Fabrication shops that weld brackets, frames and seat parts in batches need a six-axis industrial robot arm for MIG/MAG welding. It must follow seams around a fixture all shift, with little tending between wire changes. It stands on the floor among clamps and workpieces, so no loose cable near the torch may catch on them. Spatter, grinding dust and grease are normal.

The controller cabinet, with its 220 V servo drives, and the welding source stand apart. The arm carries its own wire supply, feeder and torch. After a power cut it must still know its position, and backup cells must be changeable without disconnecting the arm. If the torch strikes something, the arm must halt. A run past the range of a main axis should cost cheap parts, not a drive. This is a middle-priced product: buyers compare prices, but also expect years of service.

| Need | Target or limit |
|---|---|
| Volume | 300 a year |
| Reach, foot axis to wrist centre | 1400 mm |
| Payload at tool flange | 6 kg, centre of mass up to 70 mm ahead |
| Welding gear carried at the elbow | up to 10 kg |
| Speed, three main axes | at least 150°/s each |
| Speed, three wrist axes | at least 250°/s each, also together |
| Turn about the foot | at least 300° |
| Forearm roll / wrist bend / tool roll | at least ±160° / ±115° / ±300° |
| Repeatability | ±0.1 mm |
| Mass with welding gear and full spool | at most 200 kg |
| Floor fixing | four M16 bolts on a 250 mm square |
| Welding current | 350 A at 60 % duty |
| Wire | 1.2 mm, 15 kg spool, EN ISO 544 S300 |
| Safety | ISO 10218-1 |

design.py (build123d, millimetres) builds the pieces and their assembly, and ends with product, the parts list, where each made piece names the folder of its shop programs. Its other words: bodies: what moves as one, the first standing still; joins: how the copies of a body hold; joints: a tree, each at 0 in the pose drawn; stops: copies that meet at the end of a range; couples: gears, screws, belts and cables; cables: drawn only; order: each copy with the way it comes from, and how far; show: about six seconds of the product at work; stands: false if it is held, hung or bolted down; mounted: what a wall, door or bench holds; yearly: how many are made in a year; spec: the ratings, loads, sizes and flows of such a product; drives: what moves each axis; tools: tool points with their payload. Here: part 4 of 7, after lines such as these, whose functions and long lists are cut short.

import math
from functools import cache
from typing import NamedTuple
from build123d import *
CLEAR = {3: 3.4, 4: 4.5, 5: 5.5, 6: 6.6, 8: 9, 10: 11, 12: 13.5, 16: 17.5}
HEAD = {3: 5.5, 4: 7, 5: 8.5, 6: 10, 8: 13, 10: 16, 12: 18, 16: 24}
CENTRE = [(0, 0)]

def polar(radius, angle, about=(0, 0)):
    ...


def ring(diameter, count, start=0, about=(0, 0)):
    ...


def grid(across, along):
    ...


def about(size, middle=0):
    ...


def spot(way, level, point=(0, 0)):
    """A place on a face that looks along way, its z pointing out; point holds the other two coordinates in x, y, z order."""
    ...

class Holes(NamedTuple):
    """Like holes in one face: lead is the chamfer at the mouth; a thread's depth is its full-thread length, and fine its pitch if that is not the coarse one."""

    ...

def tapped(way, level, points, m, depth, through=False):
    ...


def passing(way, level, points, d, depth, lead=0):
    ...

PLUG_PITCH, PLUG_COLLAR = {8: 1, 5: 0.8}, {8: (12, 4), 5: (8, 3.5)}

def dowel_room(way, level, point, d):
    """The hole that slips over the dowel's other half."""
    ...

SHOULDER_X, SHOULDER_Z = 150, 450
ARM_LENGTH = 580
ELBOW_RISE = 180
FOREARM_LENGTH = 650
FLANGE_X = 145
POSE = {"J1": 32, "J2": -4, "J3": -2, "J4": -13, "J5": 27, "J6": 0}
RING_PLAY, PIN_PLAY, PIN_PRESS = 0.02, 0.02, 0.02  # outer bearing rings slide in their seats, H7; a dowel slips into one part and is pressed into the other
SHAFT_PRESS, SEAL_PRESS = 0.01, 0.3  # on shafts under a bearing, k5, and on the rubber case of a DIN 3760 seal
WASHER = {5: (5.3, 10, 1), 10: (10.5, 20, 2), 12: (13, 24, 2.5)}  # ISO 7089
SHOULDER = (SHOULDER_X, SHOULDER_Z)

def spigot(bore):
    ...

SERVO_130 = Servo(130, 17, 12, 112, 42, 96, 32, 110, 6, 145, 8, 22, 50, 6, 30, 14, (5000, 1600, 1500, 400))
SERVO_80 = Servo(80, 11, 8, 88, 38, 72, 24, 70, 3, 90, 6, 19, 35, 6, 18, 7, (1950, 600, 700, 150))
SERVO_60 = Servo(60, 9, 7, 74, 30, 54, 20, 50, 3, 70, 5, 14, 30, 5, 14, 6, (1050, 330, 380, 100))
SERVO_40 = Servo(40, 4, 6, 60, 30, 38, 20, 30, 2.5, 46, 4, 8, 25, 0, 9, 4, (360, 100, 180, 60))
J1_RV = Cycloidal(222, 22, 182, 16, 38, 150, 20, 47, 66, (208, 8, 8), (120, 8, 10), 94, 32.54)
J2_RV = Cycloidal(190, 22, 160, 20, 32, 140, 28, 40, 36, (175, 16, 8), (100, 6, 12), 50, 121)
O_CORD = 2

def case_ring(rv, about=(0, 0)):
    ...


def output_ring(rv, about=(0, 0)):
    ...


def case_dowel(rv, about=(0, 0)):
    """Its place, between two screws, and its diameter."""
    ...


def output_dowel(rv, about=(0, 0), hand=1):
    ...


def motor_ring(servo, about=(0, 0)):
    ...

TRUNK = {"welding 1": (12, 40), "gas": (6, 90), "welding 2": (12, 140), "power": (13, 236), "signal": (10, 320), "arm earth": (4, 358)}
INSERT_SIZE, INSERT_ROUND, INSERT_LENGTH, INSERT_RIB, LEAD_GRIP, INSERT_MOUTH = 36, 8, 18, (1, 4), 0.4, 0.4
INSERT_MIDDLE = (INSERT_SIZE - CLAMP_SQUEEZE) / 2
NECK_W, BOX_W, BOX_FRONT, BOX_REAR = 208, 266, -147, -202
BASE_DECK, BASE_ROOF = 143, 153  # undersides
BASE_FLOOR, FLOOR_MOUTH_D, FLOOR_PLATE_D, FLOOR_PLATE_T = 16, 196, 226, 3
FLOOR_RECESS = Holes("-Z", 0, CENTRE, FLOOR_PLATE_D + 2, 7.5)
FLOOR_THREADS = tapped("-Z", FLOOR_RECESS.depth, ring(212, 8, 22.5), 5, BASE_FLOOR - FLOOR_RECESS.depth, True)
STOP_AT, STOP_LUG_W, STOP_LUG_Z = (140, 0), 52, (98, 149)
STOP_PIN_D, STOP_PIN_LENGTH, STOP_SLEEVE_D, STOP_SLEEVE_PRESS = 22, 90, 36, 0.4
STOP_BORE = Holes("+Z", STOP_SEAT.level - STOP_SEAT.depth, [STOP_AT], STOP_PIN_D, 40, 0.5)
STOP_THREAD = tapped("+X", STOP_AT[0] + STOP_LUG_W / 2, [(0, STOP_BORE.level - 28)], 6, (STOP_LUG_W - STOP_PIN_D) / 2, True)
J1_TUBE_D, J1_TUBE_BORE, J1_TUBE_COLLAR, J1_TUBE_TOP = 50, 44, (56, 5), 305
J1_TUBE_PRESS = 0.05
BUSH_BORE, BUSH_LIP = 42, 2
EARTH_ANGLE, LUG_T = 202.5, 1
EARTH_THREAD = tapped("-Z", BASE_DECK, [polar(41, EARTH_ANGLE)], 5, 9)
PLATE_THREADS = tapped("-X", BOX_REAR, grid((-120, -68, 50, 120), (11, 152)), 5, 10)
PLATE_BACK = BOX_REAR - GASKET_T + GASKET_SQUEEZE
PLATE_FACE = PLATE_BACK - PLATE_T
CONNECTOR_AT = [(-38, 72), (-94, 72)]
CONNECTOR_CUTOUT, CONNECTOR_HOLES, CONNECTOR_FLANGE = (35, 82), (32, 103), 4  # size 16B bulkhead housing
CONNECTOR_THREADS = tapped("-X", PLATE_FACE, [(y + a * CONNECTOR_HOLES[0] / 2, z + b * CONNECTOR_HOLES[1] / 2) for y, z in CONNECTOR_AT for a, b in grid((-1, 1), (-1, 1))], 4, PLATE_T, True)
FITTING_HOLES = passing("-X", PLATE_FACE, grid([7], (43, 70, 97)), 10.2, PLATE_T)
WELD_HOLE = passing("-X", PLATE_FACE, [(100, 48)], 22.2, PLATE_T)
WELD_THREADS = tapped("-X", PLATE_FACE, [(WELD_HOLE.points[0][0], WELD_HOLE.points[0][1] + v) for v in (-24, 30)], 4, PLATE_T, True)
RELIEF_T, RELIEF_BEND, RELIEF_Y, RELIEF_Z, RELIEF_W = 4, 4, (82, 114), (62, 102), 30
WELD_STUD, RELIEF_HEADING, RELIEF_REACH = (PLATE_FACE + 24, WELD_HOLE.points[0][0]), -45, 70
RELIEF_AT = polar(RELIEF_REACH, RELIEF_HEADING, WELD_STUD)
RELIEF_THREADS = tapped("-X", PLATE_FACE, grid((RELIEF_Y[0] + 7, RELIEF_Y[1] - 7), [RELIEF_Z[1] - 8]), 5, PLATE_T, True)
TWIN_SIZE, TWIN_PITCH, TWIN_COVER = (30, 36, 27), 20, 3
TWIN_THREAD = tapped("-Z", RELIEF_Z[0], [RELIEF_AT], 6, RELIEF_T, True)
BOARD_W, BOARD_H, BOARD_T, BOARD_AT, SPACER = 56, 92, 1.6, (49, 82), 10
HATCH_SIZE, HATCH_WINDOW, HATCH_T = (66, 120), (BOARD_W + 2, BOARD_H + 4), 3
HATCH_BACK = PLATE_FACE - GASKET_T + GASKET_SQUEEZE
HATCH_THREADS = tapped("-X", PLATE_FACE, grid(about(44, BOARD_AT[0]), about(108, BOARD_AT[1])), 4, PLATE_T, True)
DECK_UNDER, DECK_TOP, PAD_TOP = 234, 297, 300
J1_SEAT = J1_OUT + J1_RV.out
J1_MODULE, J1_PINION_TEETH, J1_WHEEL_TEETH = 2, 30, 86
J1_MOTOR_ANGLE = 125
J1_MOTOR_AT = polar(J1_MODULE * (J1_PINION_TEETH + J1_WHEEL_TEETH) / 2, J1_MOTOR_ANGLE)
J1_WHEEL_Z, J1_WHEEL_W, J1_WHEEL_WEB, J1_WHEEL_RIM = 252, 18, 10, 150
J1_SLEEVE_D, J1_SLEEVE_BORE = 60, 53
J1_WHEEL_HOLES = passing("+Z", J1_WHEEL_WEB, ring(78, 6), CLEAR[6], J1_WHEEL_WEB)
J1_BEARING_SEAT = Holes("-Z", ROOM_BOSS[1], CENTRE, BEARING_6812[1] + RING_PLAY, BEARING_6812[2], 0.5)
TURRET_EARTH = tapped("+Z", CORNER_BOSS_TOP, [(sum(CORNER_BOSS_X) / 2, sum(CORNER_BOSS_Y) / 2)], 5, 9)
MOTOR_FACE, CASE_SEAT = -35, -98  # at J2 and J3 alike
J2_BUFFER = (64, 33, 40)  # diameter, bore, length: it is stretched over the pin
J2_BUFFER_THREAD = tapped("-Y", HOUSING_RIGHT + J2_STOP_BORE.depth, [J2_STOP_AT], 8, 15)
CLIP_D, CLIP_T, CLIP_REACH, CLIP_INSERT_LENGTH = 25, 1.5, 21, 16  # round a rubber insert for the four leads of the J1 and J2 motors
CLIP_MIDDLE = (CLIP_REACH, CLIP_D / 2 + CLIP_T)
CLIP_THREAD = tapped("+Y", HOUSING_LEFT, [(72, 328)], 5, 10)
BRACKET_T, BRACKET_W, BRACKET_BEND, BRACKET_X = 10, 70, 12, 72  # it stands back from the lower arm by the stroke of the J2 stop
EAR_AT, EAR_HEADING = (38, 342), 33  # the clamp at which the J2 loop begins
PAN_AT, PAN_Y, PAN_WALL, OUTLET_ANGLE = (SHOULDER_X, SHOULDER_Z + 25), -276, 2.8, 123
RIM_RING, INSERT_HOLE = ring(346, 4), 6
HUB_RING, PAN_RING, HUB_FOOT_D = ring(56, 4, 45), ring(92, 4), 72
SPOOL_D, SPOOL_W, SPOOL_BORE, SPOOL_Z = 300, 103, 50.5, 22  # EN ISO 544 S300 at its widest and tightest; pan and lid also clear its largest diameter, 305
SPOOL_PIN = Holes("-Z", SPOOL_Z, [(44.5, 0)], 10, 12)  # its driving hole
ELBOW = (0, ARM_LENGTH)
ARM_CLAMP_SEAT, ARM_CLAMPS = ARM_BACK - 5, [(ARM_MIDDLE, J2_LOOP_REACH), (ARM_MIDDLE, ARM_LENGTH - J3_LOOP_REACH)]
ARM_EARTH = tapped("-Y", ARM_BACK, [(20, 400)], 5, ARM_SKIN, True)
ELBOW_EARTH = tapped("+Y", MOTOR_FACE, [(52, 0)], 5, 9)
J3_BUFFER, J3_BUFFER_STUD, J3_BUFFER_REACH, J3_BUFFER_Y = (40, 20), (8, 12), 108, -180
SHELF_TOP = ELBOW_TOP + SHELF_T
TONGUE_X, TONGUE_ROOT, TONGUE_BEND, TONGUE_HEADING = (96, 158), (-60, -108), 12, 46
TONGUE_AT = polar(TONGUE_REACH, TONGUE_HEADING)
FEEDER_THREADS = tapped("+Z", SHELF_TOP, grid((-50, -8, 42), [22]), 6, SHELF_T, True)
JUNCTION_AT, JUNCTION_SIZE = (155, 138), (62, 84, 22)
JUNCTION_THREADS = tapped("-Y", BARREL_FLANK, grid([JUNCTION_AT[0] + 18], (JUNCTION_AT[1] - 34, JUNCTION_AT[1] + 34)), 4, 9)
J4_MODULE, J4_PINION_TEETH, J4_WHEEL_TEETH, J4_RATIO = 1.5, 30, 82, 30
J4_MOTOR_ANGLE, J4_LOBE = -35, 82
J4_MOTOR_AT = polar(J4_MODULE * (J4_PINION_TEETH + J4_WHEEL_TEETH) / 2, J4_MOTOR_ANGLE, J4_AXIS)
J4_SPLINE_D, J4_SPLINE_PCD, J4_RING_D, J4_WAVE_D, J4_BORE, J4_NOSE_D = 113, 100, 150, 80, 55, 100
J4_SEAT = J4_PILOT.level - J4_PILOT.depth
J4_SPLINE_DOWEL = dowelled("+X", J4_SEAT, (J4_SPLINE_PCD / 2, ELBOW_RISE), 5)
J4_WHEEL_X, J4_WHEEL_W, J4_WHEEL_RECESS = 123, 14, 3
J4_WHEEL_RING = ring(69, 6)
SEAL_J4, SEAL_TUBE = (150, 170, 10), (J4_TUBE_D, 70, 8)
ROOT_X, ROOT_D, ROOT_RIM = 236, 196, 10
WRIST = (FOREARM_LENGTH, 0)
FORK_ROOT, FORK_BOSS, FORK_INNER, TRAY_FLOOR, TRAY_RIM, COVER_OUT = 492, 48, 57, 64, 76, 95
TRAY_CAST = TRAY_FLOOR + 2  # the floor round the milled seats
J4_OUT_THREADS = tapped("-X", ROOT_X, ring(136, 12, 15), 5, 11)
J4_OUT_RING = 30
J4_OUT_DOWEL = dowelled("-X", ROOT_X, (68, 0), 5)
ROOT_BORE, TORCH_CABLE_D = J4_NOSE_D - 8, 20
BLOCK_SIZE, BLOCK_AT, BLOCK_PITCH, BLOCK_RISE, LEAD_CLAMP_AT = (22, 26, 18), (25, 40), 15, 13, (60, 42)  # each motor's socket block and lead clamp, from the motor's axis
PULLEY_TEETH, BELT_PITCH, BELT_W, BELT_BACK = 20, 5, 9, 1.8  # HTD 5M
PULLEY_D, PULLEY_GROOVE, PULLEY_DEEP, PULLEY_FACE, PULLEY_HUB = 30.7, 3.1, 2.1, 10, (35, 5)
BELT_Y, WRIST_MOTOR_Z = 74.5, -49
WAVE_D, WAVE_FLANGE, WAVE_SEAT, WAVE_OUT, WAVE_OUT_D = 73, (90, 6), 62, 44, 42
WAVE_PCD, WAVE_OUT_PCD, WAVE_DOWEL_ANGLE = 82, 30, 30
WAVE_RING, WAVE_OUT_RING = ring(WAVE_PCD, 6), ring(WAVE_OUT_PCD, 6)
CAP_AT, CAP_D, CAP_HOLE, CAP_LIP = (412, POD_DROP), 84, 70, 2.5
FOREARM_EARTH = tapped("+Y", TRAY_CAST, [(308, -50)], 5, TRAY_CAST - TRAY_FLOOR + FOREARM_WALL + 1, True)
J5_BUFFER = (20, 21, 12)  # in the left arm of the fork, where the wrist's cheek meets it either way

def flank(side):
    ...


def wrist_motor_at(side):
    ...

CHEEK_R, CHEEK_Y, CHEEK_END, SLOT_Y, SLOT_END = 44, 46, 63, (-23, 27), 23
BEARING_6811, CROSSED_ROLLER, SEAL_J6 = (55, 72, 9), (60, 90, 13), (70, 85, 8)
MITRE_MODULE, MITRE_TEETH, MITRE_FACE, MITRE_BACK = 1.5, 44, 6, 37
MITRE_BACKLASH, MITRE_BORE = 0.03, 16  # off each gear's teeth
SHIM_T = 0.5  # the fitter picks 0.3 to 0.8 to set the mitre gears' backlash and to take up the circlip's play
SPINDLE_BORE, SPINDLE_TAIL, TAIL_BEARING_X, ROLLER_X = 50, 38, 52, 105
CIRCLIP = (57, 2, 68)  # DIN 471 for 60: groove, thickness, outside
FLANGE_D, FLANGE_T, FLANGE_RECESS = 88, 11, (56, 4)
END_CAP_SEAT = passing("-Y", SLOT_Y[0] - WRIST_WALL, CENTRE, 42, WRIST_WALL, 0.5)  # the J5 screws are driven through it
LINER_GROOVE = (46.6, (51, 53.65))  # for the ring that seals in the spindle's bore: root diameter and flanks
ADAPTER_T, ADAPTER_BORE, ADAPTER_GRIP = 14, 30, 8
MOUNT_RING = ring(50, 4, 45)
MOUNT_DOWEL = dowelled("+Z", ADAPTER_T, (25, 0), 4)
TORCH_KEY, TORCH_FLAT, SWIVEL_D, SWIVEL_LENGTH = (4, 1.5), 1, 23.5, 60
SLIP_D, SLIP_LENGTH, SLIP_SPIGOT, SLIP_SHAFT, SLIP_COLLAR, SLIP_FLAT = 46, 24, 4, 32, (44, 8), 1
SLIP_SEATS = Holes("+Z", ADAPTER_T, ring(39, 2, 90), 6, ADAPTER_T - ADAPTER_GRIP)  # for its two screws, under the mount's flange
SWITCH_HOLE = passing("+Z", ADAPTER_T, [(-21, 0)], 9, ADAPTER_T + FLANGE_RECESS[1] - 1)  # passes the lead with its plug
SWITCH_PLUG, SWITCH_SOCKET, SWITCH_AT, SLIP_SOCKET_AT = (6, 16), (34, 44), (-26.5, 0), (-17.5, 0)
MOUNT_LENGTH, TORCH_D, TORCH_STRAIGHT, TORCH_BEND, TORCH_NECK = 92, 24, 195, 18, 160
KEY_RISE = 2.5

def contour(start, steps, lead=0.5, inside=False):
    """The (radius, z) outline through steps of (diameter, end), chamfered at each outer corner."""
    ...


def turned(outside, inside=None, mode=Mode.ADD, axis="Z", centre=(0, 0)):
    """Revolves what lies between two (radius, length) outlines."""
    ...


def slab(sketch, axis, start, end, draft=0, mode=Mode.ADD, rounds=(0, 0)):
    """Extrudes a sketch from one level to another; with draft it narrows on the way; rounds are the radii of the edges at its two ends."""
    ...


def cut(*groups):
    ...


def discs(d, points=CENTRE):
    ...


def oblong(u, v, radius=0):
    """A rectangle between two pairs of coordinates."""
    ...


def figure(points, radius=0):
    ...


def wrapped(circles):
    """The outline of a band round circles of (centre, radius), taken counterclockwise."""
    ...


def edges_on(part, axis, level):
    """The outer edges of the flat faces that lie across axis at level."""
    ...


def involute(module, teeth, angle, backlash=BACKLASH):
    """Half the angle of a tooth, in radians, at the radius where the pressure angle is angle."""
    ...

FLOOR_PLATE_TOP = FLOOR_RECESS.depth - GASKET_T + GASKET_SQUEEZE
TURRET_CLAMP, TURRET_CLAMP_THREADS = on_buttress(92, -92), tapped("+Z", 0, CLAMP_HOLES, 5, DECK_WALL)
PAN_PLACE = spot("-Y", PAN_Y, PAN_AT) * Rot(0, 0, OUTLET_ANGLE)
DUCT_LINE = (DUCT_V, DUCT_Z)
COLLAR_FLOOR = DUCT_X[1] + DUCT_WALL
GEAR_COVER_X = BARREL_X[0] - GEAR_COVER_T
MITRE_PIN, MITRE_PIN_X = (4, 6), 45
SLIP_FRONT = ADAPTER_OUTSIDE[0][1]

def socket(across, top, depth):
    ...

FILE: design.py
@cache
def button_screw(m, length):
    """ISO 7380."""
    head, tip = {4: 7.6, 5: 9.5, 6: 10.5, 8: 14}[m] / 2, min(0.12 * m, 0.6)
    with BuildPart() as screw:
        turned([(m / 2 - tip, -length), (m / 2, tip - length), (m / 2, 0), (head, 0), (head, 0.08 * m), (0.905 * head, 0.22 * m), (0.39 * m, 0.55 * m)])
        socket({4: 2.5, 5: 3, 6: 4, 8: 5}[m], 0.55 * m, 0.33 * m)
    return screw.part


@cache
def set_screw(m, length):
    """ISO 4026."""
    with BuildPart() as screw:
        turned([(0.38 * m, -length), (m / 2, 0.12 * m - length), (m / 2, 0)])
        socket(m / 2, 0, 0.39 * length)
    return screw.part


@cache
def screw_plug(m, length):
    """DIN 908. The sealing ring lies in a groove under the collar, and is left off"""
    d, height = PLUG_COLLAR[m]
    with BuildPart() as plug:
        turned(contour(-length, [(m, 0), (d, height)], 0.4))
        socket({8: 4, 5: 3}[m], height, height)
    return plug.part


def hexagon(across):
    with BuildSketch() as flats:
        RegularPolygon(across / 2, 6, major_radius=False)
    return flats.sketch


def nut(m, across, height):
    with BuildPart() as hexagonal:
        slab(hexagon(across), "Z", 0, height)
        cut(passing("+Z", height, CENTRE, m, height))
    return hexagonal.part


def stepped(start, steps, bore=0, lead=0.5):
    with BuildPart() as part:
        turned(contour(start, steps, lead), contour(start, [(bore, steps[-1][1])], 0) if bore else None)
    return part.part


def washer(m):
    bore, d, thickness = WASHER[m]
    return stepped(0, [(d, thickness)], bore, 0)


def o_ring(bore):
    with BuildPart() as cord:
        Torus((bore + O_CORD) / 2, O_CORD / 2)
    return cord.part


def lip_seal(sizes):
    """DIN 3760 form A, open toward +z."""
    r, big, width = sizes[0] / 2, (sizes[1] + SEAL_PRESS) / 2, sizes[2]
    with BuildPart() as seal:
        turned([(big, 0), (big, width), (big - 1.5, width), (big - 1.5, 1.5), (r + 2.5, 1.5), (r + 2.5, width - 1.5)], [(r + 1, 0), (r + 1, width - 4), (r - 0.15, width - 2.6), (r - 0.15, width - 2.2), (r + 0.8, width - 1.5)])
    return seal.part


@cache
def bearing_ring(sizes, outer):
    """One ring of a rolling bearing; the outer one holds the shields and the rolling elements, which run in the inner one's raceway."""
    bore, d, width = sizes
    land, lip = bore + 0.3 * (d - bore), d - 0.3 * (d - bore)
    track, flanks = land - 0.1 * (d - bore), about(width / 3, width / 2)
    with BuildPart() as race:
        if outer:
            turned(contour(0, [(d, width)], 0.3), contour(0, [(lip, 0.4), (land + 0.1, flanks[0] + 0.02), (track + 0.1, flanks[1] - 0.02), (land + 0.1, width - 0.4), (lip, width)], 0))
        else:
            turned(contour(0, [(land, flanks[0]), (track, flanks[1]), (land, width)], 0), contour(0, [(bore, width)], 0))
    return race.part


def motor_section(servo):
    with BuildSketch() as section:
        Rectangle(servo.frame, servo.frame)
        chamfer(section.vertices(), servo.corner)
    return section.sketch


def motor_holes(servo):
    return passing("+Z", 0, motor_ring(servo), CLEAR[servo.screw], servo.flange)


def power_socket(servo):
    return spot("-Y", -servo.frame / 2 - servo.socket, (0, -0.64 * servo.stator))


def encoder_socket(servo):
    return spot("-Y", -servo.cap_d / 2 - servo.socket, (0, servo.cap / 2 - servo.length))


def rotor_room(servo):
    return contour(-servo.stator, [(servo.shaft_d + 0.06, 8 - servo.stator), (0.5 * servo.frame + 1, -servo.flange - 6), (servo.shaft_d + 0.06, servo.pilot)], 0)

@cache
def servo_stator(servo):
    """Flange, laminations, windings and bearings; the shaft points along +z."""
    with BuildPart() as stator:
        slab(motor_section(servo), "Z", -servo.flange, -servo.stator)
        slab(discs(HEAD[servo.screw] + 5, motor_holes(servo).points), "Z", -servo.flange, -servo.stator, mode=Mode.SUBTRACT)
        slab(oblong(about(servo.frame), about(servo.frame), servo.corner * 0.7), "Z", 0, -servo.flange)
        turned(contour(-1, [(spigot(servo.pilot_d), servo.pilot)]))
        slab(discs(servo.socket_d, [(0, power_socket(servo).position.Z)]), "Y", 1 - servo.frame / 2, power_socket(servo).position.Y)
        turned(rotor_room(servo), mode=Mode.SUBTRACT)
        cut(motor_holes(servo))
    return stator.part


def shaft_thread(servo):
    """The tapped hole in the end of a large motor's shaft."""
    return [tapped("+Z", servo.shaft, CENTRE, servo.screw, 2 * servo.screw + 2)] if servo.frame >= SERVO_80.frame else []


@cache
def servo_rotor(servo):
    tail = -servo.stator - servo.brake - servo.cap / 3
    with BuildPart() as rotor:
        turned(contour(tail, [(servo.shaft_d, 8.5 - servo.stator), (0.5 * servo.frame, -servo.flange - 6.5), (servo.shaft_d, servo.shaft)]))
        if servo.key:
            slab(oblong((0, servo.shaft_d / 2 + KEY_RISE), about(servo.key - 0.02)), "Z", 0.3 * servo.shaft, servo.shaft - 1)
        else:
            slab(oblong((servo.shaft_d / 2 - 0.5, servo.shaft_d), about(servo.shaft_d)), "Z", 8, servo.shaft, mode=Mode.SUBTRACT)
        cut(*shaft_thread(servo))
    return rotor.part


@cache
def servo_brake(servo):
    rear = -servo.stator - servo.brake
    with BuildPart() as brake:
        slab(motor_section(servo), "Z", -servo.stator, rear)
        chamfer(edges_on(brake, "Z", rear), servo.frame / 40)
        slab(discs(HEAD[servo.screw] + 5, motor_holes(servo).points), "Z", -servo.stator, rear, mode=Mode.SUBTRACT)
        turned(contour(rear, [(servo.shaft_d + 0.5, rear + 0.6 * servo.brake), (0.7 * servo.frame, rear + 0.7 * servo.brake), (servo.shaft_d + 0.5, -servo.stator)], 0), mode=Mode.SUBTRACT)
    return brake.part


@cache
def servo_encoder(servo):
    front = -servo.stator - servo.brake
    with BuildPart() as encoder:
        turned([(servo.cap_d * 0.45, -servo.length), (servo.cap_d / 2, servo.cap_d * 0.05 - servo.length), (servo.cap_d / 2, front)])
        slab(discs(servo.socket_d * 0.8, [(0, encoder_socket(servo).position.Z)]), "Y", 0, encoder_socket(servo).position.Y)
        turned(contour(3 - servo.length, [(0.8 * servo.cap_d, front - servo.cap / 2), (servo.shaft_d + 0.5, front)], 0), mode=Mode.SUBTRACT)
    return encoder.part


POWER_PLUG, ENCODER_PLUG, WRIST_PLUG = (30, 24), (30, 14), (9, 14)  # diameter, length
ANGLED_POWER_PLUG, ANGLED_ENCODER_PLUG, SMALL_PLUG = (34, 17, 104), (26, 15, 48), (15, 7, 20)  # diameter, height of the bend, reach


def straight_plug(d, length):
    return stepped(0, [(d + 2, 0.45 * length), (d - 2, length)], lead=1)


def angled_plug(d, rise, reach):
    with BuildPart() as plug:
        turned(contour(0, [(d, rise + d / 2)], 1.5))
        turned(contour(0, [(0.8 * d, 0.35 * reach), (0.88 * d, 0.7 * reach), (0.45 * d, reach)], 0.5), axis="X", centre=(0, rise))
    return plug.part


def rv_holes(rv):
    return passing("+Z", rv.flange, case_ring(rv), CLEAR[rv.case_bolts[2]], rv.flange)


def rv_threads(rv):
    return tapped("+Z", rv.out, output_ring(rv), rv.out_bolts[2], 2 * rv.out_bolts[2])


def rv_pin_ring(rv, play):
    """Where case and carrier meet: main bearings at both ends, the cycloid discs in their pin ring between."""
    return [(spigot(rv.carrier_d) + play, -4 + play), (rv.carrier_d - 12 + play, 12 - play), (spigot(rv.carrier_d) + play, rv.out)]


def rv_case(rv):
    d = spigot(rv.spigot_d)
    with BuildPart() as case:
        turned(contour(-rv.spigot, [(d, -8.4), (rv.spigot_d - 3.2, -5.6), (d, 0), (rv.flange_d, rv.flange), (d, rv.nose)], 0.3))
        turned(contour(-rv.spigot, rv_pin_ring(rv, 0.08), 0), mode=Mode.SUBTRACT)
        cut(rv_holes(rv), dowel_room("-Z", 0, *case_dowel(rv)))
    return case.part


def rv_carrier(rv):
    groove = rv.face_ring / 2 + O_CORD / 2
    with BuildPart() as carrier:
        turned(contour(-rv.back, rv_pin_ring(rv, 0), 0.3), contour(-rv.back, [(rv.bore, rv.out)], 0))
        turned([(groove + 1.4, rv.out - 1.5), (groove + 1.4, rv.out)], [(groove - 1.4, rv.out - 1.5), (groove - 1.4, rv.out)], Mode.SUBTRACT)
        cut(rv_threads(rv), dowel_room("+Z", rv.out, *output_dowel(rv)))
    return carrier.part


INPUT_END = MOTOR_FACE - CASE_SEAT + J2_RV.out - 15


def rv_input(rv, servo, seal):
    """The input gear, drawn in the motor's frame and keyed to its shaft."""
    with BuildPart() as gear:
        turned(contour(servo.pilot + 2, [(seal[0], MOTOR_FACE - CASE_SEAT - rv.back - 1), (rv.bore - 0.1, INPUT_END)]))
        slab(discs(servo.shaft_d + 0.02), "Z", 0, servo.shaft, mode=Mode.SUBTRACT)
        cut(passing("+Z", INPUT_END, CENTRE, CLEAR[servo.screw], INPUT_END - servo.shaft))
        slab(oblong((0, servo.shaft_d / 2 + KEY_RISE + 0.1), about(servo.key)), "Z", 0, servo.shaft, mode=Mode.SUBTRACT)
    return gear.part


J1_SLEEVE_THREADS = tapped("+Z", J1_WHEEL_Z, J1_WHEEL_HOLES.points, 6, 10, True)


def make_j1_sleeve():
    with BuildPart() as sleeve:
        top = J1_BEARING_SEAT.level + J1_BEARING_SEAT.depth
        turned(contour(J1_SEAT - 20, [(J1_RV.bore - 0.08, J1_WHEEL_Z - 10), (92, J1_WHEEL_Z), (J1_SLEEVE_D + SHAFT_PRESS, top)]), contour(J1_SEAT - 20, [(J1_SLEEVE_BORE, top)], 0))
        cut(J1_SLEEVE_THREADS)
    return sleeve.part


J4_OUT_X, J4_NOSE_END = ROOT_X - J4_OUT_RING, ROOT_X + SEAL_TUBE[2] + 1
J4_SPLINE_THREADS = tapped("-X", J4_SEAT, ring(J4_SPLINE_PCD, 12, 15), 5, 14)
J4_HUB_THREADS = tapped("-X", J4_WHEEL_X + J4_WHEEL_W - J4_WHEEL_RECESS, J4_WHEEL_RING, 4, 10)


def make_j4_spline():
    with BuildPart() as spline:
        turned(contour(J4_SEAT, [(spigot(J4_SPLINE_D), J4_OUT_X + 6), (J4_SPLINE_D + 8, J4_OUT_X + 16), (spigot(J4_SPLINE_D), J4_OUT_X + 20)], 0.3), contour(J4_SEAT, [(J4_WAVE_D + 0.08, J4_OUT_X + 20)], 0), axis="X")
        cut(J4_SPLINE_THREADS, dowel_room("-X", J4_SEAT, (J4_SPLINE_DOWEL.points[0][0], 0), 5))
    return spline.part


def make_j4_output():
    inside = [(J4_SPLINE_D + 0.04, J4_OUT_X + 5.95), (J4_SPLINE_D + 8.08, J4_OUT_X + 16.05), (J4_SPLINE_D + 0.04, J4_OUT_X + 21), (J4_WAVE_D + 0.08, ROOT_X - 2), (J4_BORE + 1, ROOT_X), (SEAL_TUBE[1], J4_NOSE_END)]
    with BuildPart() as output:
        turned(contour(J4_OUT_X, [(J4_RING_D, ROOT_X), (spigot(J4_NOSE_D), ROOT_X + 4), (ROOT_BORE - 4, J4_NOSE_END)]), contour(J4_OUT_X, inside, 0), axis="X")
        cut(passing("-X", J4_OUT_X, J4_OUT_THREADS.points, CLEAR[5], J4_OUT_RING), dowel_room("+X", ROOT_X, J4_OUT_DOWEL.points[0], 5))
    return output.part


def make_j4_generator():
    with BuildPart() as generator:
        turned(contour(J4_HUB_THREADS.level, [(J4_WAVE_D, ROOT_X - 2.5)]), contour(J4_HUB_THREADS.level, [(J4_BORE, ROOT_X - 2.5)], 0), axis="X")
        cut(J4_HUB_THREADS)
    return generator.part


# The wrist's strain wave units lie along z, at their distance from the middle of the fork.
WAVE_BACK = WAVE_SEAT + WAVE_FLANGE[1]
WAVE_THREADS = tapped("-Z", WAVE_OUT, WAVE_OUT_RING, 5, 9)


@cache
def make_wave_case():
    inside = [(WAVE_OUT_D + 0.04, 50.95), (WAVE_OUT_D + 14.08, 57.05), (WAVE_OUT_D + 2, WAVE_SEAT + 1), (SERVO_40.shaft_d + 0.06, WAVE_BACK)]
    with BuildPart() as case:
        turned(contour(FORK_BOSS, [(spigot(WAVE_D), WAVE_SEAT), (WAVE_FLANGE[0], WAVE_BACK)]), contour(FORK_BOSS, inside, 0))
        cut(passing("+Z", WAVE_BACK, WAVE_RING, CLEAR[4], WAVE_FLANGE[1]), dowel_room("-Z", WAVE_SEAT, polar(WAVE_PCD / 2, WAVE_DOWEL_ANGLE), 4))
    return case.part


@cache
def make_wave_output():
    with BuildPart() as output:
        turned(contour(WAVE_OUT, [(spigot(WAVE_OUT_D), 51), (WAVE_OUT_D + 14, 57), (WAVE_OUT_D, WAVE_SEAT)], 0.3))
        cut(Holes("+Z", WAVE_SEAT, CENTRE, WAVE_OUT_D - 1.5, 5), WAVE_THREADS, dowel_room("-Z", WAVE_OUT, polar(WAVE_OUT_PCD / 2, WAVE_DOWEL_ANGLE), 5))
    return output.part


@cache
def make_wave_generator():
    end = BELT_Y + PULLEY_FACE
    with BuildPart() as generator:
        turned(contour(WAVE_SEAT - 4.5, [(WAVE_OUT_D - 1.6, WAVE_SEAT), (SERVO_40.shaft_d, end)], 0.3))
        slab(oblong((SERVO_40.shaft_d / 2 - 0.5, SERVO_40.shaft_d), about(SERVO_40.shaft_d)), "Z", WAVE_BACK + 0.5, end, mode=Mode.SUBTRACT)
    return generator.part


def mitre_teeth(first):
    """Straight teeth on a 45 degree cone whose apex is the origin, the first at that angle, and the blank under them."""
    cone = MITRE_MODULE * MITRE_TEETH / 2 * math.sqrt(2)
    toe, virtual = 1 - MITRE_FACE / cone, MITRE_TEETH * math.sqrt(2)
    point = lambda rise, across=0: Vector((cone + rise) / math.sqrt(2), across, (cone - rise) / math.sqrt(2))
    rises = [k * MITRE_MODULE for k in (-1.5, 0, 0.9)]
    widths = [(cone + rise) * involute(MITRE_MODULE, virtual, math.acos(cone * math.cos(math.radians(20)) / (cone + rise)), MITRE_BACKLASH) for rise in rises]
    heel = [point(rise, way * width) for way in (1, -1) for rise, width in list(zip(rises, widths))[::way]]
    tooth = Solid.make_loft([Wire.make_polygon([p * size for p in heel]) for size in (0.998, toe + 0.002)], ruled=True)
    root = point(-1.25 * MITRE_MODULE)
    under = point(-2 * MITRE_MODULE)
    return [tooth.rotate(Axis.Z, first + 360 * k / MITRE_TEETH) for k in range(MITRE_TEETH)], [(p.X, p.Z) for p in (under * toe, root * toe, root, under)]


MITRE_HOLES = passing("-Z", MITRE_BACK - 1, WAVE_OUT_RING, CLEAR[5], WAVE_OUT - MITRE_BACK + 1)
MITRE_HUB_D, MITRE_END = 64, TAIL_BEARING_X - 0.3
MITRE_PIN_HOLES = [passing(flank(side), side * MITRE_HUB_D / 2, [(0, MITRE_PIN_X)], MITRE_PIN[0] - PIN_PRESS, 5) for side in (1, -1)]


def make_drive_mitre():
    teeth, cone = mitre_teeth(180 / MITRE_TEETH)
    seat = (BEARING_6811[0] + SHAFT_PRESS) / 2
    with BuildPart() as gear:
        turned([*cone, (29, MITRE_BACK), (seat, MITRE_BACK), (seat, CHEEK_Y)], contour(cone[0][1], [(WAVE_OUT_D, MITRE_HOLES.level), (MITRE_BORE, WAVE_OUT - SHIM_T), (WAVE_OUT_D, CHEEK_Y)], 0))
        add(teeth)
        cut(MITRE_HOLES)
    return gear.part


def make_flange_mitre():
    teeth, cone = mitre_teeth(0)
    outside = [*cone, (MITRE_HUB_D / 2 - 1, MITRE_BACK + 1), (MITRE_HUB_D / 2, MITRE_BACK + 2), (MITRE_HUB_D / 2, MITRE_END - 2), (29.5, MITRE_END)]
    with BuildPart() as gear:
        turned(outside, contour(cone[0][1], [(SPINDLE_BORE, SPINDLE_TAIL - 0.5), (BEARING_6811[0] + SHAFT_PRESS + 0.02, MITRE_END)], 0))
        add(teeth)
        cut(*MITRE_PIN_HOLES)
    return gear.part


def make_circlip():
    with BuildPart() as clip:
        slab(discs(CIRCLIP[2], [(1, 0)]), "Z", 0, CIRCLIP[1])
        slab(discs(CIRCLIP[0]), "Z", 0, CIRCLIP[1], mode=Mode.SUBTRACT)
        slab(oblong((-CIRCLIP[2], 0), about(5)), "Z", 0, CIRCLIP[1], mode=Mode.SUBTRACT)
    return clip.part


def belt(side):
    """Drawn by its back; the teeth lie in the pulleys' grooves."""
    with BuildPart() as band:
        with BuildSketch(mode=Mode.PRIVATE) as loop:
            middle = [(a + b) / 2 for a, b in zip(wrist_motor_at(side), WRIST)]
            SlotCenterPoint(middle, WRIST, PULLEY_D + 2 * BELT_BACK)
            SlotCenterPoint(middle, WRIST, PULLEY_D, mode=Mode.SUBTRACT)
        slab(loop.sketch, "Y", side * (BELT_Y + 0.5), side * (BELT_Y + 0.5 + BELT_W))
    return band.part


def make_belt_cap():
    r, catch = CAP_HOLE / 2, -CAP_LIP - 0.2
    with BuildPart() as cap:
        turned([(r - 0.3, catch - 1.5), (r + 0.6, catch), (r - 0.1, catch), (r - 0.1, 0), (CAP_D / 2, 0), (CAP_D / 2 - 1, 1.6), (CAP_D / 4, 2.6), (0, 3)], [(r - 1.5, catch - 1.5), (r - 1.5, 0), (0, 1)])
    return cap.part


def make_end_cap():
    """Steel cup in a rubber skin, open toward +z."""
    r = (END_CAP_SEAT.d + SEAL_PRESS) / 2
    with BuildPart() as cap:
        turned(contour(0, [(2 * r, END_CAP_SEAT.depth)], 0.3), [(0, 0), (0, 1.2), (r - 1.5, 1.2), (r - 1.5, END_CAP_SEAT.depth)])
    return cap.part


def make_x_ring():
    """Its four lips reach a little into the liner's groove and the spindle's bore."""
    root, flanks = LINER_GROOVE
    middle = ((root + SPINDLE_BORE) / 4, sum(flanks) / 2)
    with BuildPart() as seal:
        with BuildSketch(Plane.XZ):
            with Locations(middle):
                RectangleRounded(O_CORD, O_CORD, 0.3)
                with PolarLocations(0.65 * O_CORD, 4):
                    Circle(O_CORD / 4, mode=Mode.SUBTRACT)
        revolve(axis=Axis.Z)
    return seal.part


GRIP_FRAME = 24


def make_bulkhead():
    """Size 16B rectangular connector: housing, insert, levers, and behind them the frame that grips the cables."""
    with BuildPart() as housing:
        slab(oblong(about(43), about(113), 4), "Z", 0, CONNECTOR_FLANGE)
        slab(oblong(about(40), about(92), 5), "Z", CONNECTOR_FLANGE, 27)
        slab(oblong(about(34), about(80), 2), "Z", 0, -GRIP_FRAME)
        for way in (1, -1):
            slab(oblong(about(47), (way * 24, way * 44), 3), "Z", 16, 27)
        cut(passing("+Z", CONNECTOR_FLANGE, grid(*[about(pitch) for pitch in CONNECTOR_HOLES]), CLEAR[4], CONNECTOR_FLANGE))
    return housing.part


def make_hood():
    with BuildPart() as hood:
        slab(figure([(-46, 27), (46, 27), (46, 46), (24, 90), (-40, 90), (-46, 74)], 4), "X", *about(40))
        turned(contour(90, [(30, 94), (26, 100)]), centre=(0, -16))
        cut(Holes("+Z", 100, [(0, -16)], 18, 8))
    return hood.part


FITTING_TAIL = 16


def panel_fitting(head, height, bore=0):
    with BuildPart() as fitting:
        slab(hexagon(head), "Z", 0, 5)
        turned(contour(-FITTING_TAIL, [(10, 4), (head - 2, height)]))
        cut(Holes("+Z", height, CENTRE, 6, height - 5))
        if bore:
            cut(passing("+Z", height, CENTRE, bore, height + FITTING_TAIL))
    return fitting.part


def make_weld_socket():
    with BuildPart() as terminal:
        slab(oblong(about(34), (-32, 38), 4), "Z", 0, CONNECTOR_FLANGE)
        turned(contour(-24, [(22, CONNECTOR_FLANGE - 1), (32, 26)], 1))
        cut(Holes("+Z", 26, CENTRE, 13, 20), passing("+Z", CONNECTOR_FLANGE, [(0, z - WELD_HOLE.points[0][1]) for y, z in WELD_THREADS.points], CLEAR[4], CONNECTOR_FLANGE))
    return terminal.part


TWIN_GRIP = TWIN_SIZE[2] + TWIN_COVER


def make_twin_clamp():
    """Two halves with lined grooves under a steel cover plate, drawn as one: the leads run through it along x."""
    length, width, height = TWIN_SIZE
    with BuildPart() as clamp:
        slab(oblong(about(length), about(width), 2), "Z", 0, height)
        slab(oblong(about(length), about(width - 2), 2), "Z", height, TWIN_GRIP)
        for y in about(TWIN_PITCH):
            turned(contour(-length / 2, [(TRUNK["welding 1"][0] - LEAD_GRIP, length / 2)], 1, inside=True), mode=Mode.SUBTRACT, axis="X", centre=(y, height / 2))
        cut(passing("+Z", TWIN_GRIP, CENTRE, CLEAR[6], TWIN_GRIP))
    return clamp.part


NIPPLE_H, NIPPLE_STUD = 16, 6


def make_drain_nipple():
    with BuildPart() as nipple:
        slab(hexagon(10), "Z", 0, 5)
        turned(contour(-NIPPLE_STUD, [(6, 4), (9.5, NIPPLE_H)]), contour(-NIPPLE_STUD, [(3, 5), (6, NIPPLE_H)], 0))
    return nipple.part


def make_tube_bush():
    """Its lip lies on z = 0, rounded where the cables sweep over it."""
    r, lip = (J1_TUBE_BORE + J1_TUBE_PRESS) / 2, J1_TUBE_D / 2
    with BuildPart() as bush:
        turned([(r - 0.3, -12), (r, -11.5), (r, 0), (lip, 0), (lip, BUSH_LIP)], [(BUSH_BORE / 2, -12), (BUSH_BORE / 2, BUSH_LIP)])
        fillet(bush.edges().group_by(Axis.Z)[-1], 0.9 * BUSH_LIP)
    return bush.part


def make_lead_clip():
    """A cushioned P-clip: its tab lies on z = 0, the leads run through it along x."""
    with BuildPart() as clip:
        with BuildSketch(mode=Mode.PRIVATE) as band:
            add(discs(CLIP_D + 2 * CLIP_T, [CLIP_MIDDLE]))
            add(oblong((-6, CLIP_REACH), (0, 2 * CLIP_T)))
            add(discs(CLIP_D, [CLIP_MIDDLE]), mode=Mode.SUBTRACT)
        slab(band.sketch, "X", *about(12))
        cut(passing("+Z", 2 * CLIP_T, CENTRE, CLEAR[5], 2 * CLIP_T))
    return clip.part


LUG_END = (18, 0, 2.6)


def make_earth_lug():
    with BuildPart() as lug:
        slab(wrapped([((0, 0), 5), ((15, 0), 3)]), "Z", 0, LUG_T)
        turned([(2.5, 10), (2.5, LUG_END[0])], axis="X", centre=LUG_END[1:])
        cut(passing("+Z", LUG_T, CENTRE, 5.3, LUG_T))
    return lug.part


def make_stop_sleeve():
    return stepped(0, [(STOP_SLEEVE_D, STOP_PIN_LENGTH - STOP_BORE.depth - 2)], spigot(STOP_PIN_D) - STOP_SLEEVE_PRESS)


def make_j2_buffer():
    d, bore, length = J2_BUFFER
    return stepped(0, [(d, length)], bore)


def make_j3_buffer():
    m, length = J3_BUFFER_STUD
    return stepped(-length, [(m, 0), J3_BUFFER])


J5_BUFFER_THREAD = tapped("-Z", 0, CENTRE, 8, 12)


def make_j5_buffer():
    d, length, bush = J5_BUFFER
    with BuildPart() as roller:
        turned(contour(0, [(bush, 2), (d, length)]))
        cut(J5_BUFFER_THREAD)
    return roller.part


def make_socket_block():
    """Two keyed sockets, facing -x."""
    length, width, height = BLOCK_SIZE
    with BuildPart() as block:
        slab(oblong(about(length), about(width), 2), "Z", 0, height)
        cut(passing("+Z", height, grid(about(length - 10), [0]), CLEAR[3], height))
    return block.part


def make_spacer():
    with BuildPart() as spacer:
        slab(hexagon(5.5), "Z", 0, SPACER)
        slab(discs(3), "Z", 0, -HATCH_T)
        cut(passing("+Z", SPACER, CENTRE, 3, 7))
    return spacer.part


JUNCTION_FOOT = 4


def make_junction():
    width, height, depth = JUNCTION_SIZE
    with BuildPart() as box:
        slab(oblong(about(width), about(height), 5), "Z", 0, JUNCTION_FOOT)
        slab(oblong(about(width), about(height - 26), 3), "Z", JUNCTION_FOOT, depth)
        slab(oblong((-width / 2, 0), about(height), 5), "Z", JUNCTION_FOOT, depth)
        cut(passing("+Z", JUNCTION_FOOT, [(x - JUNCTION_AT[0], z - JUNCTION_AT[1]) for x, z in JUNCTION_THREADS.points], CLEAR[4], JUNCTION_FOOT))
    return box.part


WIRE_Z = ELBOW_RISE - SHELF_TOP
FEEDER_FOOT, FEEDER_IN, FEEDER_OUT = 5, -76, 80
FEEDER_PLATE, FEEDER_BLOCK, FEEDER_MOTOR = ((-58, 50), (-38, -18)), (30, 72), (-24, 76)  # x and y; diameter and end; x and radius


def make_feeder():
    """Four-roll wire feeder with a disc motor; the wire runs along x."""
    (rear, front), (back, face) = FEEDER_PLATE
    x, r = FEEDER_MOTOR
    with BuildPart() as feeder:
        slab(oblong((rear - 2, front + 2), (back, 30), 4), "Z", 0, FEEDER_FOOT)
        slab(figure([(rear, FEEDER_FOOT), (front, FEEDER_FOOT), (front, 112), (front - 20, 128), (rear + 8, 132), (rear, 110)], 5), "Y", back, face)
        turned([(r - 8, -96), (r, -90), (r, -72), (r - 6, -62), (52, -58), (46, back)], axis="Y", centre=(x, WIRE_Z - 4))
        for roll in (-30, 14):
            turned(contour(face, [(38, 8), (22, 14)], 2), axis="Y", centre=(roll, WIRE_Z - 19))
            turned(contour(face, [(34, 6), (12, 11)], 2), axis="Y", centre=(roll, WIRE_Z + 17))
        slab(oblong((rear + 8, front - 4), (WIRE_Z + 30, WIRE_Z + 42), 4), "Y", face, 9)
        slab(oblong((34, front + 2), (WIRE_Z - 20, WIRE_Z + 16), 3), "Y", face, 14)
        turned(contour(WIRE_Z + 10, [(10, WIRE_Z + 48), (21, WIRE_Z + 84)], 2), centre=(40, 4))
        turned(contour(FEEDER_IN, [(16, rear + 8), (7, 36), FEEDER_BLOCK, (24, FEEDER_OUT)], 1), axis="X", centre=(0, WIRE_Z))
        slab(oblong((rear, rear + 10), (WIRE_Z - 14, WIRE_Z + 14), 2), "Y", face, 12)
        cut(passing("+Z", FEEDER_FOOT, FEEDER_THREADS.points, CLEAR[6], FEEDER_FOOT))
    return feeder.part


HUB_FLANGE, SPOOL_END, HUB_NUT = 10, SPOOL_Z + SPOOL_W, (48, 2, 76, 8)  # the nut's thread, pitch, outside and height
HUB_THREADS = tapped("-Z", 0, HUB_RING, 6, HUB_FLANGE, True)
INSERT_FLANGE = 2.2


def make_hub_spindle():
    with BuildPart() as spindle:
        turned(contour(0, [(HUB_FOOT_D, HUB_FLANGE), (40, SPOOL_Z - 6), (20, SPOOL_END - 12), (34, SPOOL_END)]))
        cut(HUB_THREADS)
    return spindle.part


def make_hub_drum():
    end = SPOOL_END + HUB_NUT[3]
    with BuildPart() as drum:
        turned(contour(SPOOL_Z - 6, [(110, SPOOL_Z), (SPOOL_BORE - 0.5, SPOOL_END - 2), (HUB_NUT[0], end)]), contour(SPOOL_Z - 6, [(20.08, SPOOL_END - 12), (38, end)], 0))
        slab(discs(SPOOL_PIN.d - 1, SPOOL_PIN.points), "Z", SPOOL_Z, SPOOL_Z + SPOOL_PIN.depth - 2)
    return drum.part


def make_hub_nut():
    thread, pitch, d, height = HUB_NUT
    with BuildPart() as knob:
        turned(contour(0, [(d, height)]), contour(0, [(thread, height)], 0))
        slab(discs(14, ring(d + 8, 8)), "Z", 0, height, mode=Mode.SUBTRACT)
    return knob.part


def make_spool():
    with BuildPart() as spool:
        add(stepped(SPOOL_Z, [(SPOOL_D, SPOOL_Z + 5), (SPOOL_D - 24, SPOOL_END - 5), (SPOOL_D, SPOOL_END)], SPOOL_BORE))
        cut(SPOOL_PIN)
    return spool.part


def make_lid_insert():
    return stepped(-INSERT_FLANGE, [(8.5, 0), (INSERT_HOLE + 0.08, PAN_WALL)], 4, 0.3)


def make_lid_pin():
    return stepped(-INSERT_FLANGE, [(8.5, 0), (INSERT_HOLE + 0.08, PAN_WALL), (CLEAR[4] - 0.2, PAN_WALL + 12)], lead=0.6)


THUMB_SCREW = 8


def make_thumb_screw():
    return stepped(-THUMB_SCREW, [(4, 0), (8, 10), (12, 16)])


MOUNT_FLANGE = 6
MOUNT_THREAD = tapped("+Y", 21, [(0, 30)], 6, 21 - TORCH_D / 2 + 1, True)
KEY_X = (MOUNT_LENGTH - 24, MOUNT_LENGTH)


def make_collision_mount():
    with BuildPart() as mount:
        turned([(spigot(ADAPTER_BORE) / 2 - 0.5, -4), (spigot(ADAPTER_BORE) / 2, -3.5), (spigot(ADAPTER_BORE) / 2, 0), (30, 0), (30, MOUNT_FLANGE), (20, MOUNT_FLANGE), (20, 18), (21, 20), (21, 44), (19, 46), (19, 52), (21, 54), (21, MOUNT_LENGTH - 6), (17, MOUNT_LENGTH)],
               contour(-4, [(TORCH_D + 0.05, MOUNT_LENGTH)], 0))
        slab(wrapped([(SWITCH_AT, 5), ((-18, 0), 5)]), "Z", *SWITCH_SOCKET)
        slab(oblong((-FLANGE_D / 2, -20.5), about(SWITCH_HOLE.d)), "Z", 0, MOUNT_FLANGE, mode=Mode.SUBTRACT)
        slab(oblong(about(TORCH_KEY[0] + 0.02), (-TORCH_D / 2 - TORCH_KEY[1] - 0.2, 0)), "Z", KEY_X[0] - 1, KEY_X[1], mode=Mode.SUBTRACT)
        cut(passing("+Z", MOUNT_FLANGE, MOUNT_RING, CLEAR[4], MOUNT_FLANGE), MOUNT_THREAD, dowel_room("-Z", 0, MOUNT_DOWEL.points[0], 4))
    return mount.part


# The slip ring lies along z in the torch insulator's frame.
SLIP_REAR = SLIP_FRONT - SLIP_LENGTH
SLIP_COLLAR_Z = (SLIP_REAR - 0.5 - SLIP_COLLAR[1], SLIP_REAR - 0.5)
SLIP_THREAD = tapped("+Y", SLIP_COLLAR[0] / 2, [(0, sum(SLIP_COLLAR_Z) / 2)], 4, (SLIP_COLLAR[0] - SWIVEL_D) / 2 + 0.5, True)
SLIP_HOUSING_THREADS = tapped("+Z", SLIP_FRONT, SLIP_SEATS.points, 3, 6)


def slip_tracks(play=0):
    """The rotor's shaft, with its two tracks between the bearings."""
    return [(SLIP_SHAFT + play, SLIP_REAR + 6 - play), (SLIP_SHAFT + 4 + play, SLIP_FRONT - 8 + play), (SLIP_SHAFT + play, SLIP_FRONT - 2 + 5 * play)]


def make_slip_housing():
    """It holds the brushes; its spigot enters the insulator's bore."""
    with BuildPart() as housing:
        turned(contour(SLIP_REAR, [(SLIP_D, SLIP_FRONT), (spigot(ADAPTER_BORE), SLIP_FRONT + SLIP_SPIGOT)]), contour(SLIP_REAR, [*slip_tracks(0.08), (SWIVEL_D + 2, SLIP_FRONT + SLIP_SPIGOT)], 0))
        cut(SLIP_HOUSING_THREADS)
    return housing.part


def make_slip_rotor():
    with BuildPart() as rotor:
        turned(contour(SLIP_COLLAR_Z[0], [(SLIP_COLLAR[0], SLIP_COLLAR_Z[1]), *slip_tracks()], 0.3), contour(SLIP_COLLAR_Z[0], [(SWIVEL_D + 0.05, SLIP_FRONT - 2)], inside=True))
        cut(SLIP_THREAD)
    return rotor.part


def swivel_neck(play=0):
    return [(14 + play, 20 - play), (18 + play, 26 + play)]


def make_swivel():
    """The torch cable's end, which turns freely in the torch: current, gas and wire pass through it, and its flat holds the slip ring's rotor."""
    with BuildPart() as swivel:
        turned(contour(-SWIVEL_LENGTH, [(SWIVEL_D, 0), *swivel_neck()]), axis="X")
        slab(oblong([z - ADAPTER_T for z in SLIP_COLLAR_Z], about(SWIVEL_D)), "Z", SWIVEL_D / 2 - SLIP_FLAT, SWIVEL_D, mode=Mode.SUBTRACT)
    return swivel.part


def make_torch():
    """Air-cooled torch: handle, swan neck, gas nozzle and contact tip, along x."""
    with BuildPart() as torch:
        with BuildLine(Plane.XZ) as path:
            FilletPolyline((MOUNT_LENGTH, 0), (TORCH_STRAIGHT, 0), polar(TORCH_NECK - 40, -TORCH_BEND, (TORCH_STRAIGHT, 0)), radius=100)
        with BuildSketch(Plane.YZ.offset(MOUNT_LENGTH)):
            Circle(8.5)
        sweep(path=path.line)
        turned(contour(0, [(TORCH_D, MOUNT_LENGTH), (34, MOUNT_LENGTH + 34), (26, MOUNT_LENGTH + 58)], 1), axis="X")
        turned(contour(0, swivel_neck(0.04), 0), mode=Mode.SUBTRACT, axis="X")
        slab(oblong(KEY_X, about(TORCH_KEY[0])), "Z", 0, -TORCH_D / 2 - TORCH_KEY[1])
        slab(oblong(about(16, MOUNT_THREAD.points[0][1]), about(TORCH_D)), "Z", TORCH_D / 2 - TORCH_FLAT, TORCH_D, mode=Mode.SUBTRACT)
        with Locations(Pos(TORCH_STRAIGHT, 0, 0) * Rot(0, 90 + TORCH_BEND, 0)):
            add(stepped(TORCH_NECK - 70, [(19, TORCH_NECK - 22), (16, TORCH_NECK - 4), (6, TORCH_NECK)], lead=1))
    return torch.part


# ======== Where the links stand
ON_BASE = Rot(0, 0, 90)
ON_TURRET = ON_BASE * Rot(0, 0, POSE["J1"])
ON_ARM = ON_TURRET * Pos(SHOULDER_X, 0, SHOULDER_Z) * Rot(0, POSE["J2"], 0)
ON_ELBOW = ON_ARM * Pos(0, 0, ARM_LENGTH) * Rot(0, POSE["J3"], 0)
ON_J4 = ON_ELBOW * Pos(0, 0, ELBOW_RISE)
ON_FOREARM = ON_J4 * Rot(POSE["J4"], 0, 0)
ON_WRIST = ON_FOREARM * Pos(FOREARM_LENGTH, 0, 0) * Rot(0, POSE["J5"], 0)
ON_FLANGE = ON_WRIST * Rot(POSE["J6"], 0, 0)
ON_PAN = ON_TURRET * PAN_PLACE
ON_TOOL = ON_FLANGE * spot("+X", FLANGE_X)
ON_MOUNT = ON_TOOL * Pos(0, 0, ADAPTER_T)
ON_TORCH = ON_FLANGE * Pos(FLANGE_X + ADAPTER_T, 0, 0)
ON_BOARD = ON_BASE * spot("+X", HATCH_BACK + SPACER, BOARD_AT)
ON_CONNECTORS = [ON_BASE * spot("-X", PLATE_FACE, at) * Rot(0, 0, 180) for at in CONNECTOR_AT]
ON_EARTH = {body: frame * thread.places()[0] * Rot(0, 0, turn) for body, frame, thread, turn in (
    ("base", ON_BASE, EARTH_THREAD, -EARTH_ANGLE), ("turret", ON_TURRET, TURRET_EARTH, 80), ("lower arm", ON_ARM, ARM_EARTH, -115), ("elbow", ON_ELBOW, ELBOW_EARTH, -90), ("forearm", ON_FOREARM, FOREARM_EARTH, -130))}

ON_CLAMPS = [ON_TURRET * TURRET_CLAMP, ON_TURRET * spot("+Y", PAN_Y + BRACKET_T, EAR_AT) * Rot(0, 0, -90 - EAR_HEADING), *[ON_ARM * spot("-Y", ARM_CLAMP_SEAT, at) for at in ARM_CLAMPS],
             ON_ELBOW * spot("-Y", ARM_CLAMP_SEAT, TONGUE_AT) * Rot(0, 0, TONGUE_HEADING - 90)]
ON_INSERTS = [clamp * Pos(0, 0, INSERT_MIDDLE) * Rot(90, 0, 0) * Rot(0, 0, 180 * (k == 1)) for k, clamp in enumerate(ON_CLAMPS)]  # the clamp on the bracket's ear stands on its head
ON_CLIP = ON_TURRET * CLIP_THREAD.places()[0] * Rot(0, 0, 180)
ON_CLIP_INSERT = ON_CLIP * spot("+X", 0, CLIP_MIDDLE)
ON_STOP = ON_BASE * STOP_BORE.places()[0]
ON_J2_STOP = ON_TURRET * J2_BUFFER_THREAD.places()[0]
ON_BUSHES = [ON_BASE * spot("-Z", BASE_DECK - J1_TUBE_COLLAR[1]), ON_BASE * spot("+Z", J1_TUBE_TOP)]
ON_BOOT = ON_TURRET * Pos(0, 0, PAD_TOP)
ON_RELIEF = ON_BASE * spot("-Z", RELIEF_Z[0], RELIEF_AT) * Rot(0, 0, -RELIEF_HEADING)
ON_CONDUIT = ON_PAN * spot("+X", COLLAR_FLOOR, DUCT_LINE)
GAS_INLET = ON_BASE * FITTING_HOLES.places()[1]
SIDES, WRIST_SIDE = (1, -1), {5: 1, 6: -1}

RV_CASE = {1: ON_TURRET * spot("-Z", J1_SEAT), 2: ON_TURRET * spot("-Y", CASE_SEAT, SHOULDER), 3: ON_ELBOW * spot("-Y", CASE_SEAT)}
RV_CARRIER = {1: ON_BASE * spot("-Z", J1_SEAT), 2: ON_ARM * spot("-Y", CASE_SEAT), 3: ON_ARM * spot("-Y", CASE_SEAT, ELBOW)}
MOTOR_PLATES = [ON_FOREARM * spot(flank(side), side * TRAY_FLOOR, wrist_motor_at(side)) for side in SIDES]
MOTOR = {
    1: ON_TURRET * spot("-Z", PAD_TOP, J1_MOTOR_AT),
    2: ON_TURRET * spot("-Y", MOTOR_FACE, SHOULDER),
    3: ON_ELBOW * spot("-Y", MOTOR_FACE) * Rot(0, 0, 180),
    4: ON_ELBOW * spot("+X", GEAR_COVER_X, J4_MOTOR_AT) * Rot(0, 0, 180),
    5: MOTOR_PLATES[0] * Rot(0, 0, -90),
    6: MOTOR_PLATES[1] * Rot(0, 0, -90),
}
J1_PINION_TURN, J4_PINION_TURN = J1_MOTOR_ANGLE + 180 / J1_PINION_TEETH, J4_MOTOR_ANGLE + 180 / J4_PINION_TEETH
ON_J1_WHEEL = ON_TURRET * Rot(0, 0, J1_MOTOR_ANGLE)
ON_J1_PINION = ON_TURRET * spot("+Z", PAD_TOP - SERVO_130.shaft, J1_MOTOR_AT) * Rot(0, 0, J1_PINION_TURN)
ON_J4_WHEEL = ON_J4 * spot("+X", J4_WHEEL_X) * Rot(0, 0, J4_MOTOR_ANGLE)
ON_J4_PINION = ON_ELBOW * spot("+X", J4_WHEEL_X - 1, J4_MOTOR_AT) * Rot(0, 0, J4_PINION_TURN)
ON_J4_TUBE = ON_J4 * spot("+X", GEAR_COVER_X)
WAVES = [ON_FOREARM * spot(flank(side), 0, WRIST) for side in SIDES]
WAVE_OUTPUTS = [ON_WRIST * spot(flank(side), 0) for side in SIDES]
PULLEYS = [*[wave * Pos(0, 0, BELT_Y) for wave in WAVES], *[MOTOR[k] * Pos(0, 0, BELT_Y + PULLEY_FACE - TRAY_FLOOR) * Rot(180, 0, 0) for k in (5, 6)]]
MITRE_PINS = [ON_FLANGE * spot(way, side * (SPINDLE_BORE / 2 + 0.2), (MITRE_PIN_X, 0)) for way, side in (("+Z", 1), ("-Z", -1))]
BLOCK = {k: ON_FOREARM * spot(flank(side), side * TRAY_CAST, [a + b for a, b in zip(wrist_motor_at(side), BLOCK_AT)]) for k, side in WRIST_SIDE.items()}
PLUG = {
    "J1 power": MOTOR[1] * power_socket(SERVO_130) * Rot(0, 0, 8),
    "J1 encoder": MOTOR[1] * encoder_socket(SERVO_130) * Rot(0, 0, 50),
    "J2 power": MOTOR[2] * power_socket(SERVO_130),
    "J2 encoder": MOTOR[2] * encoder_socket(SERVO_130),
    "J3 power": MOTOR[3] * power_socket(SERVO_80) * Rot(0, 0, 180),
    "J3 encoder": MOTOR[3] * encoder_socket(SERVO_80) * Rot(0, 0, 180),
    "J4 power": MOTOR[4] * power_socket(SERVO_60),
    "J4 encoder": MOTOR[4] * encoder_socket(SERVO_60),
    "switch": ON_MOUNT * spot("-Z", SWITCH_SOCKET[0], SWITCH_AT),
    "slip ring": ON_TOOL * spot("-Z", SLIP_COLLAR_Z[0], SLIP_SOCKET_AT),
    **{f"J{k} {kind}": BLOCK[k] * spot("-X", -BLOCK_SIZE[0] / 2, (side * v, BLOCK_RISE)) for k, side in WRIST_SIDE.items() for kind, v in zip(("encoder", "power"), about(BLOCK_PITCH))},
}


def seats(frame, *groups, lift=0):
    """Where the heads of screws lie: lift above the mouths of these holes."""
    return [frame * place for holes in groups for place in holes.places(lift)]


# Each set of screws: its standard, thread, length and seats.
# Cap screws are class 12.9. All but the hatch's, the earth screws and the grease plugs go in with medium thread locker
SCREWS = {
    "Plate screw": ("ISO7380", 5, 12, seats(ON_BASE, PLATE_THREADS, lift=BOX_REAR - PLATE_FACE)),
    "Floor plate screw": ("ISO7380", 5, 12, seats(ON_BASE, FLOOR_THREADS, lift=FLOOR_RECESS.depth - FLOOR_PLATE_TOP + FLOOR_PLATE_T)),
    "Hatch screw": ("ISO7380", 4, 8, seats(ON_BASE, HATCH_THREADS, lift=PLATE_FACE - HATCH_BACK + HATCH_T)),
    "Stop screw": ("ISO4026", 6, 12, seats(ON_BASE, STOP_THREAD, lift=12 - (STOP_LUG_W - spigot(STOP_PIN_D)) / 2)),
    "Connector screw": ("ISO4762", 4, 8, seats(ON_BASE, CONNECTOR_THREADS, WELD_THREADS, lift=CONNECTOR_FLANGE)),
    "Relief screw": ("ISO4762", 5, 8, [ON_BASE * spot("+X", PLATE_BACK + RELIEF_T, at) for at in RELIEF_THREADS.points]),
    "Twin clamp screw": ("ISO4762", 6, 35, seats(ON_BASE, TWIN_THREAD, lift=TWIN_GRIP)),
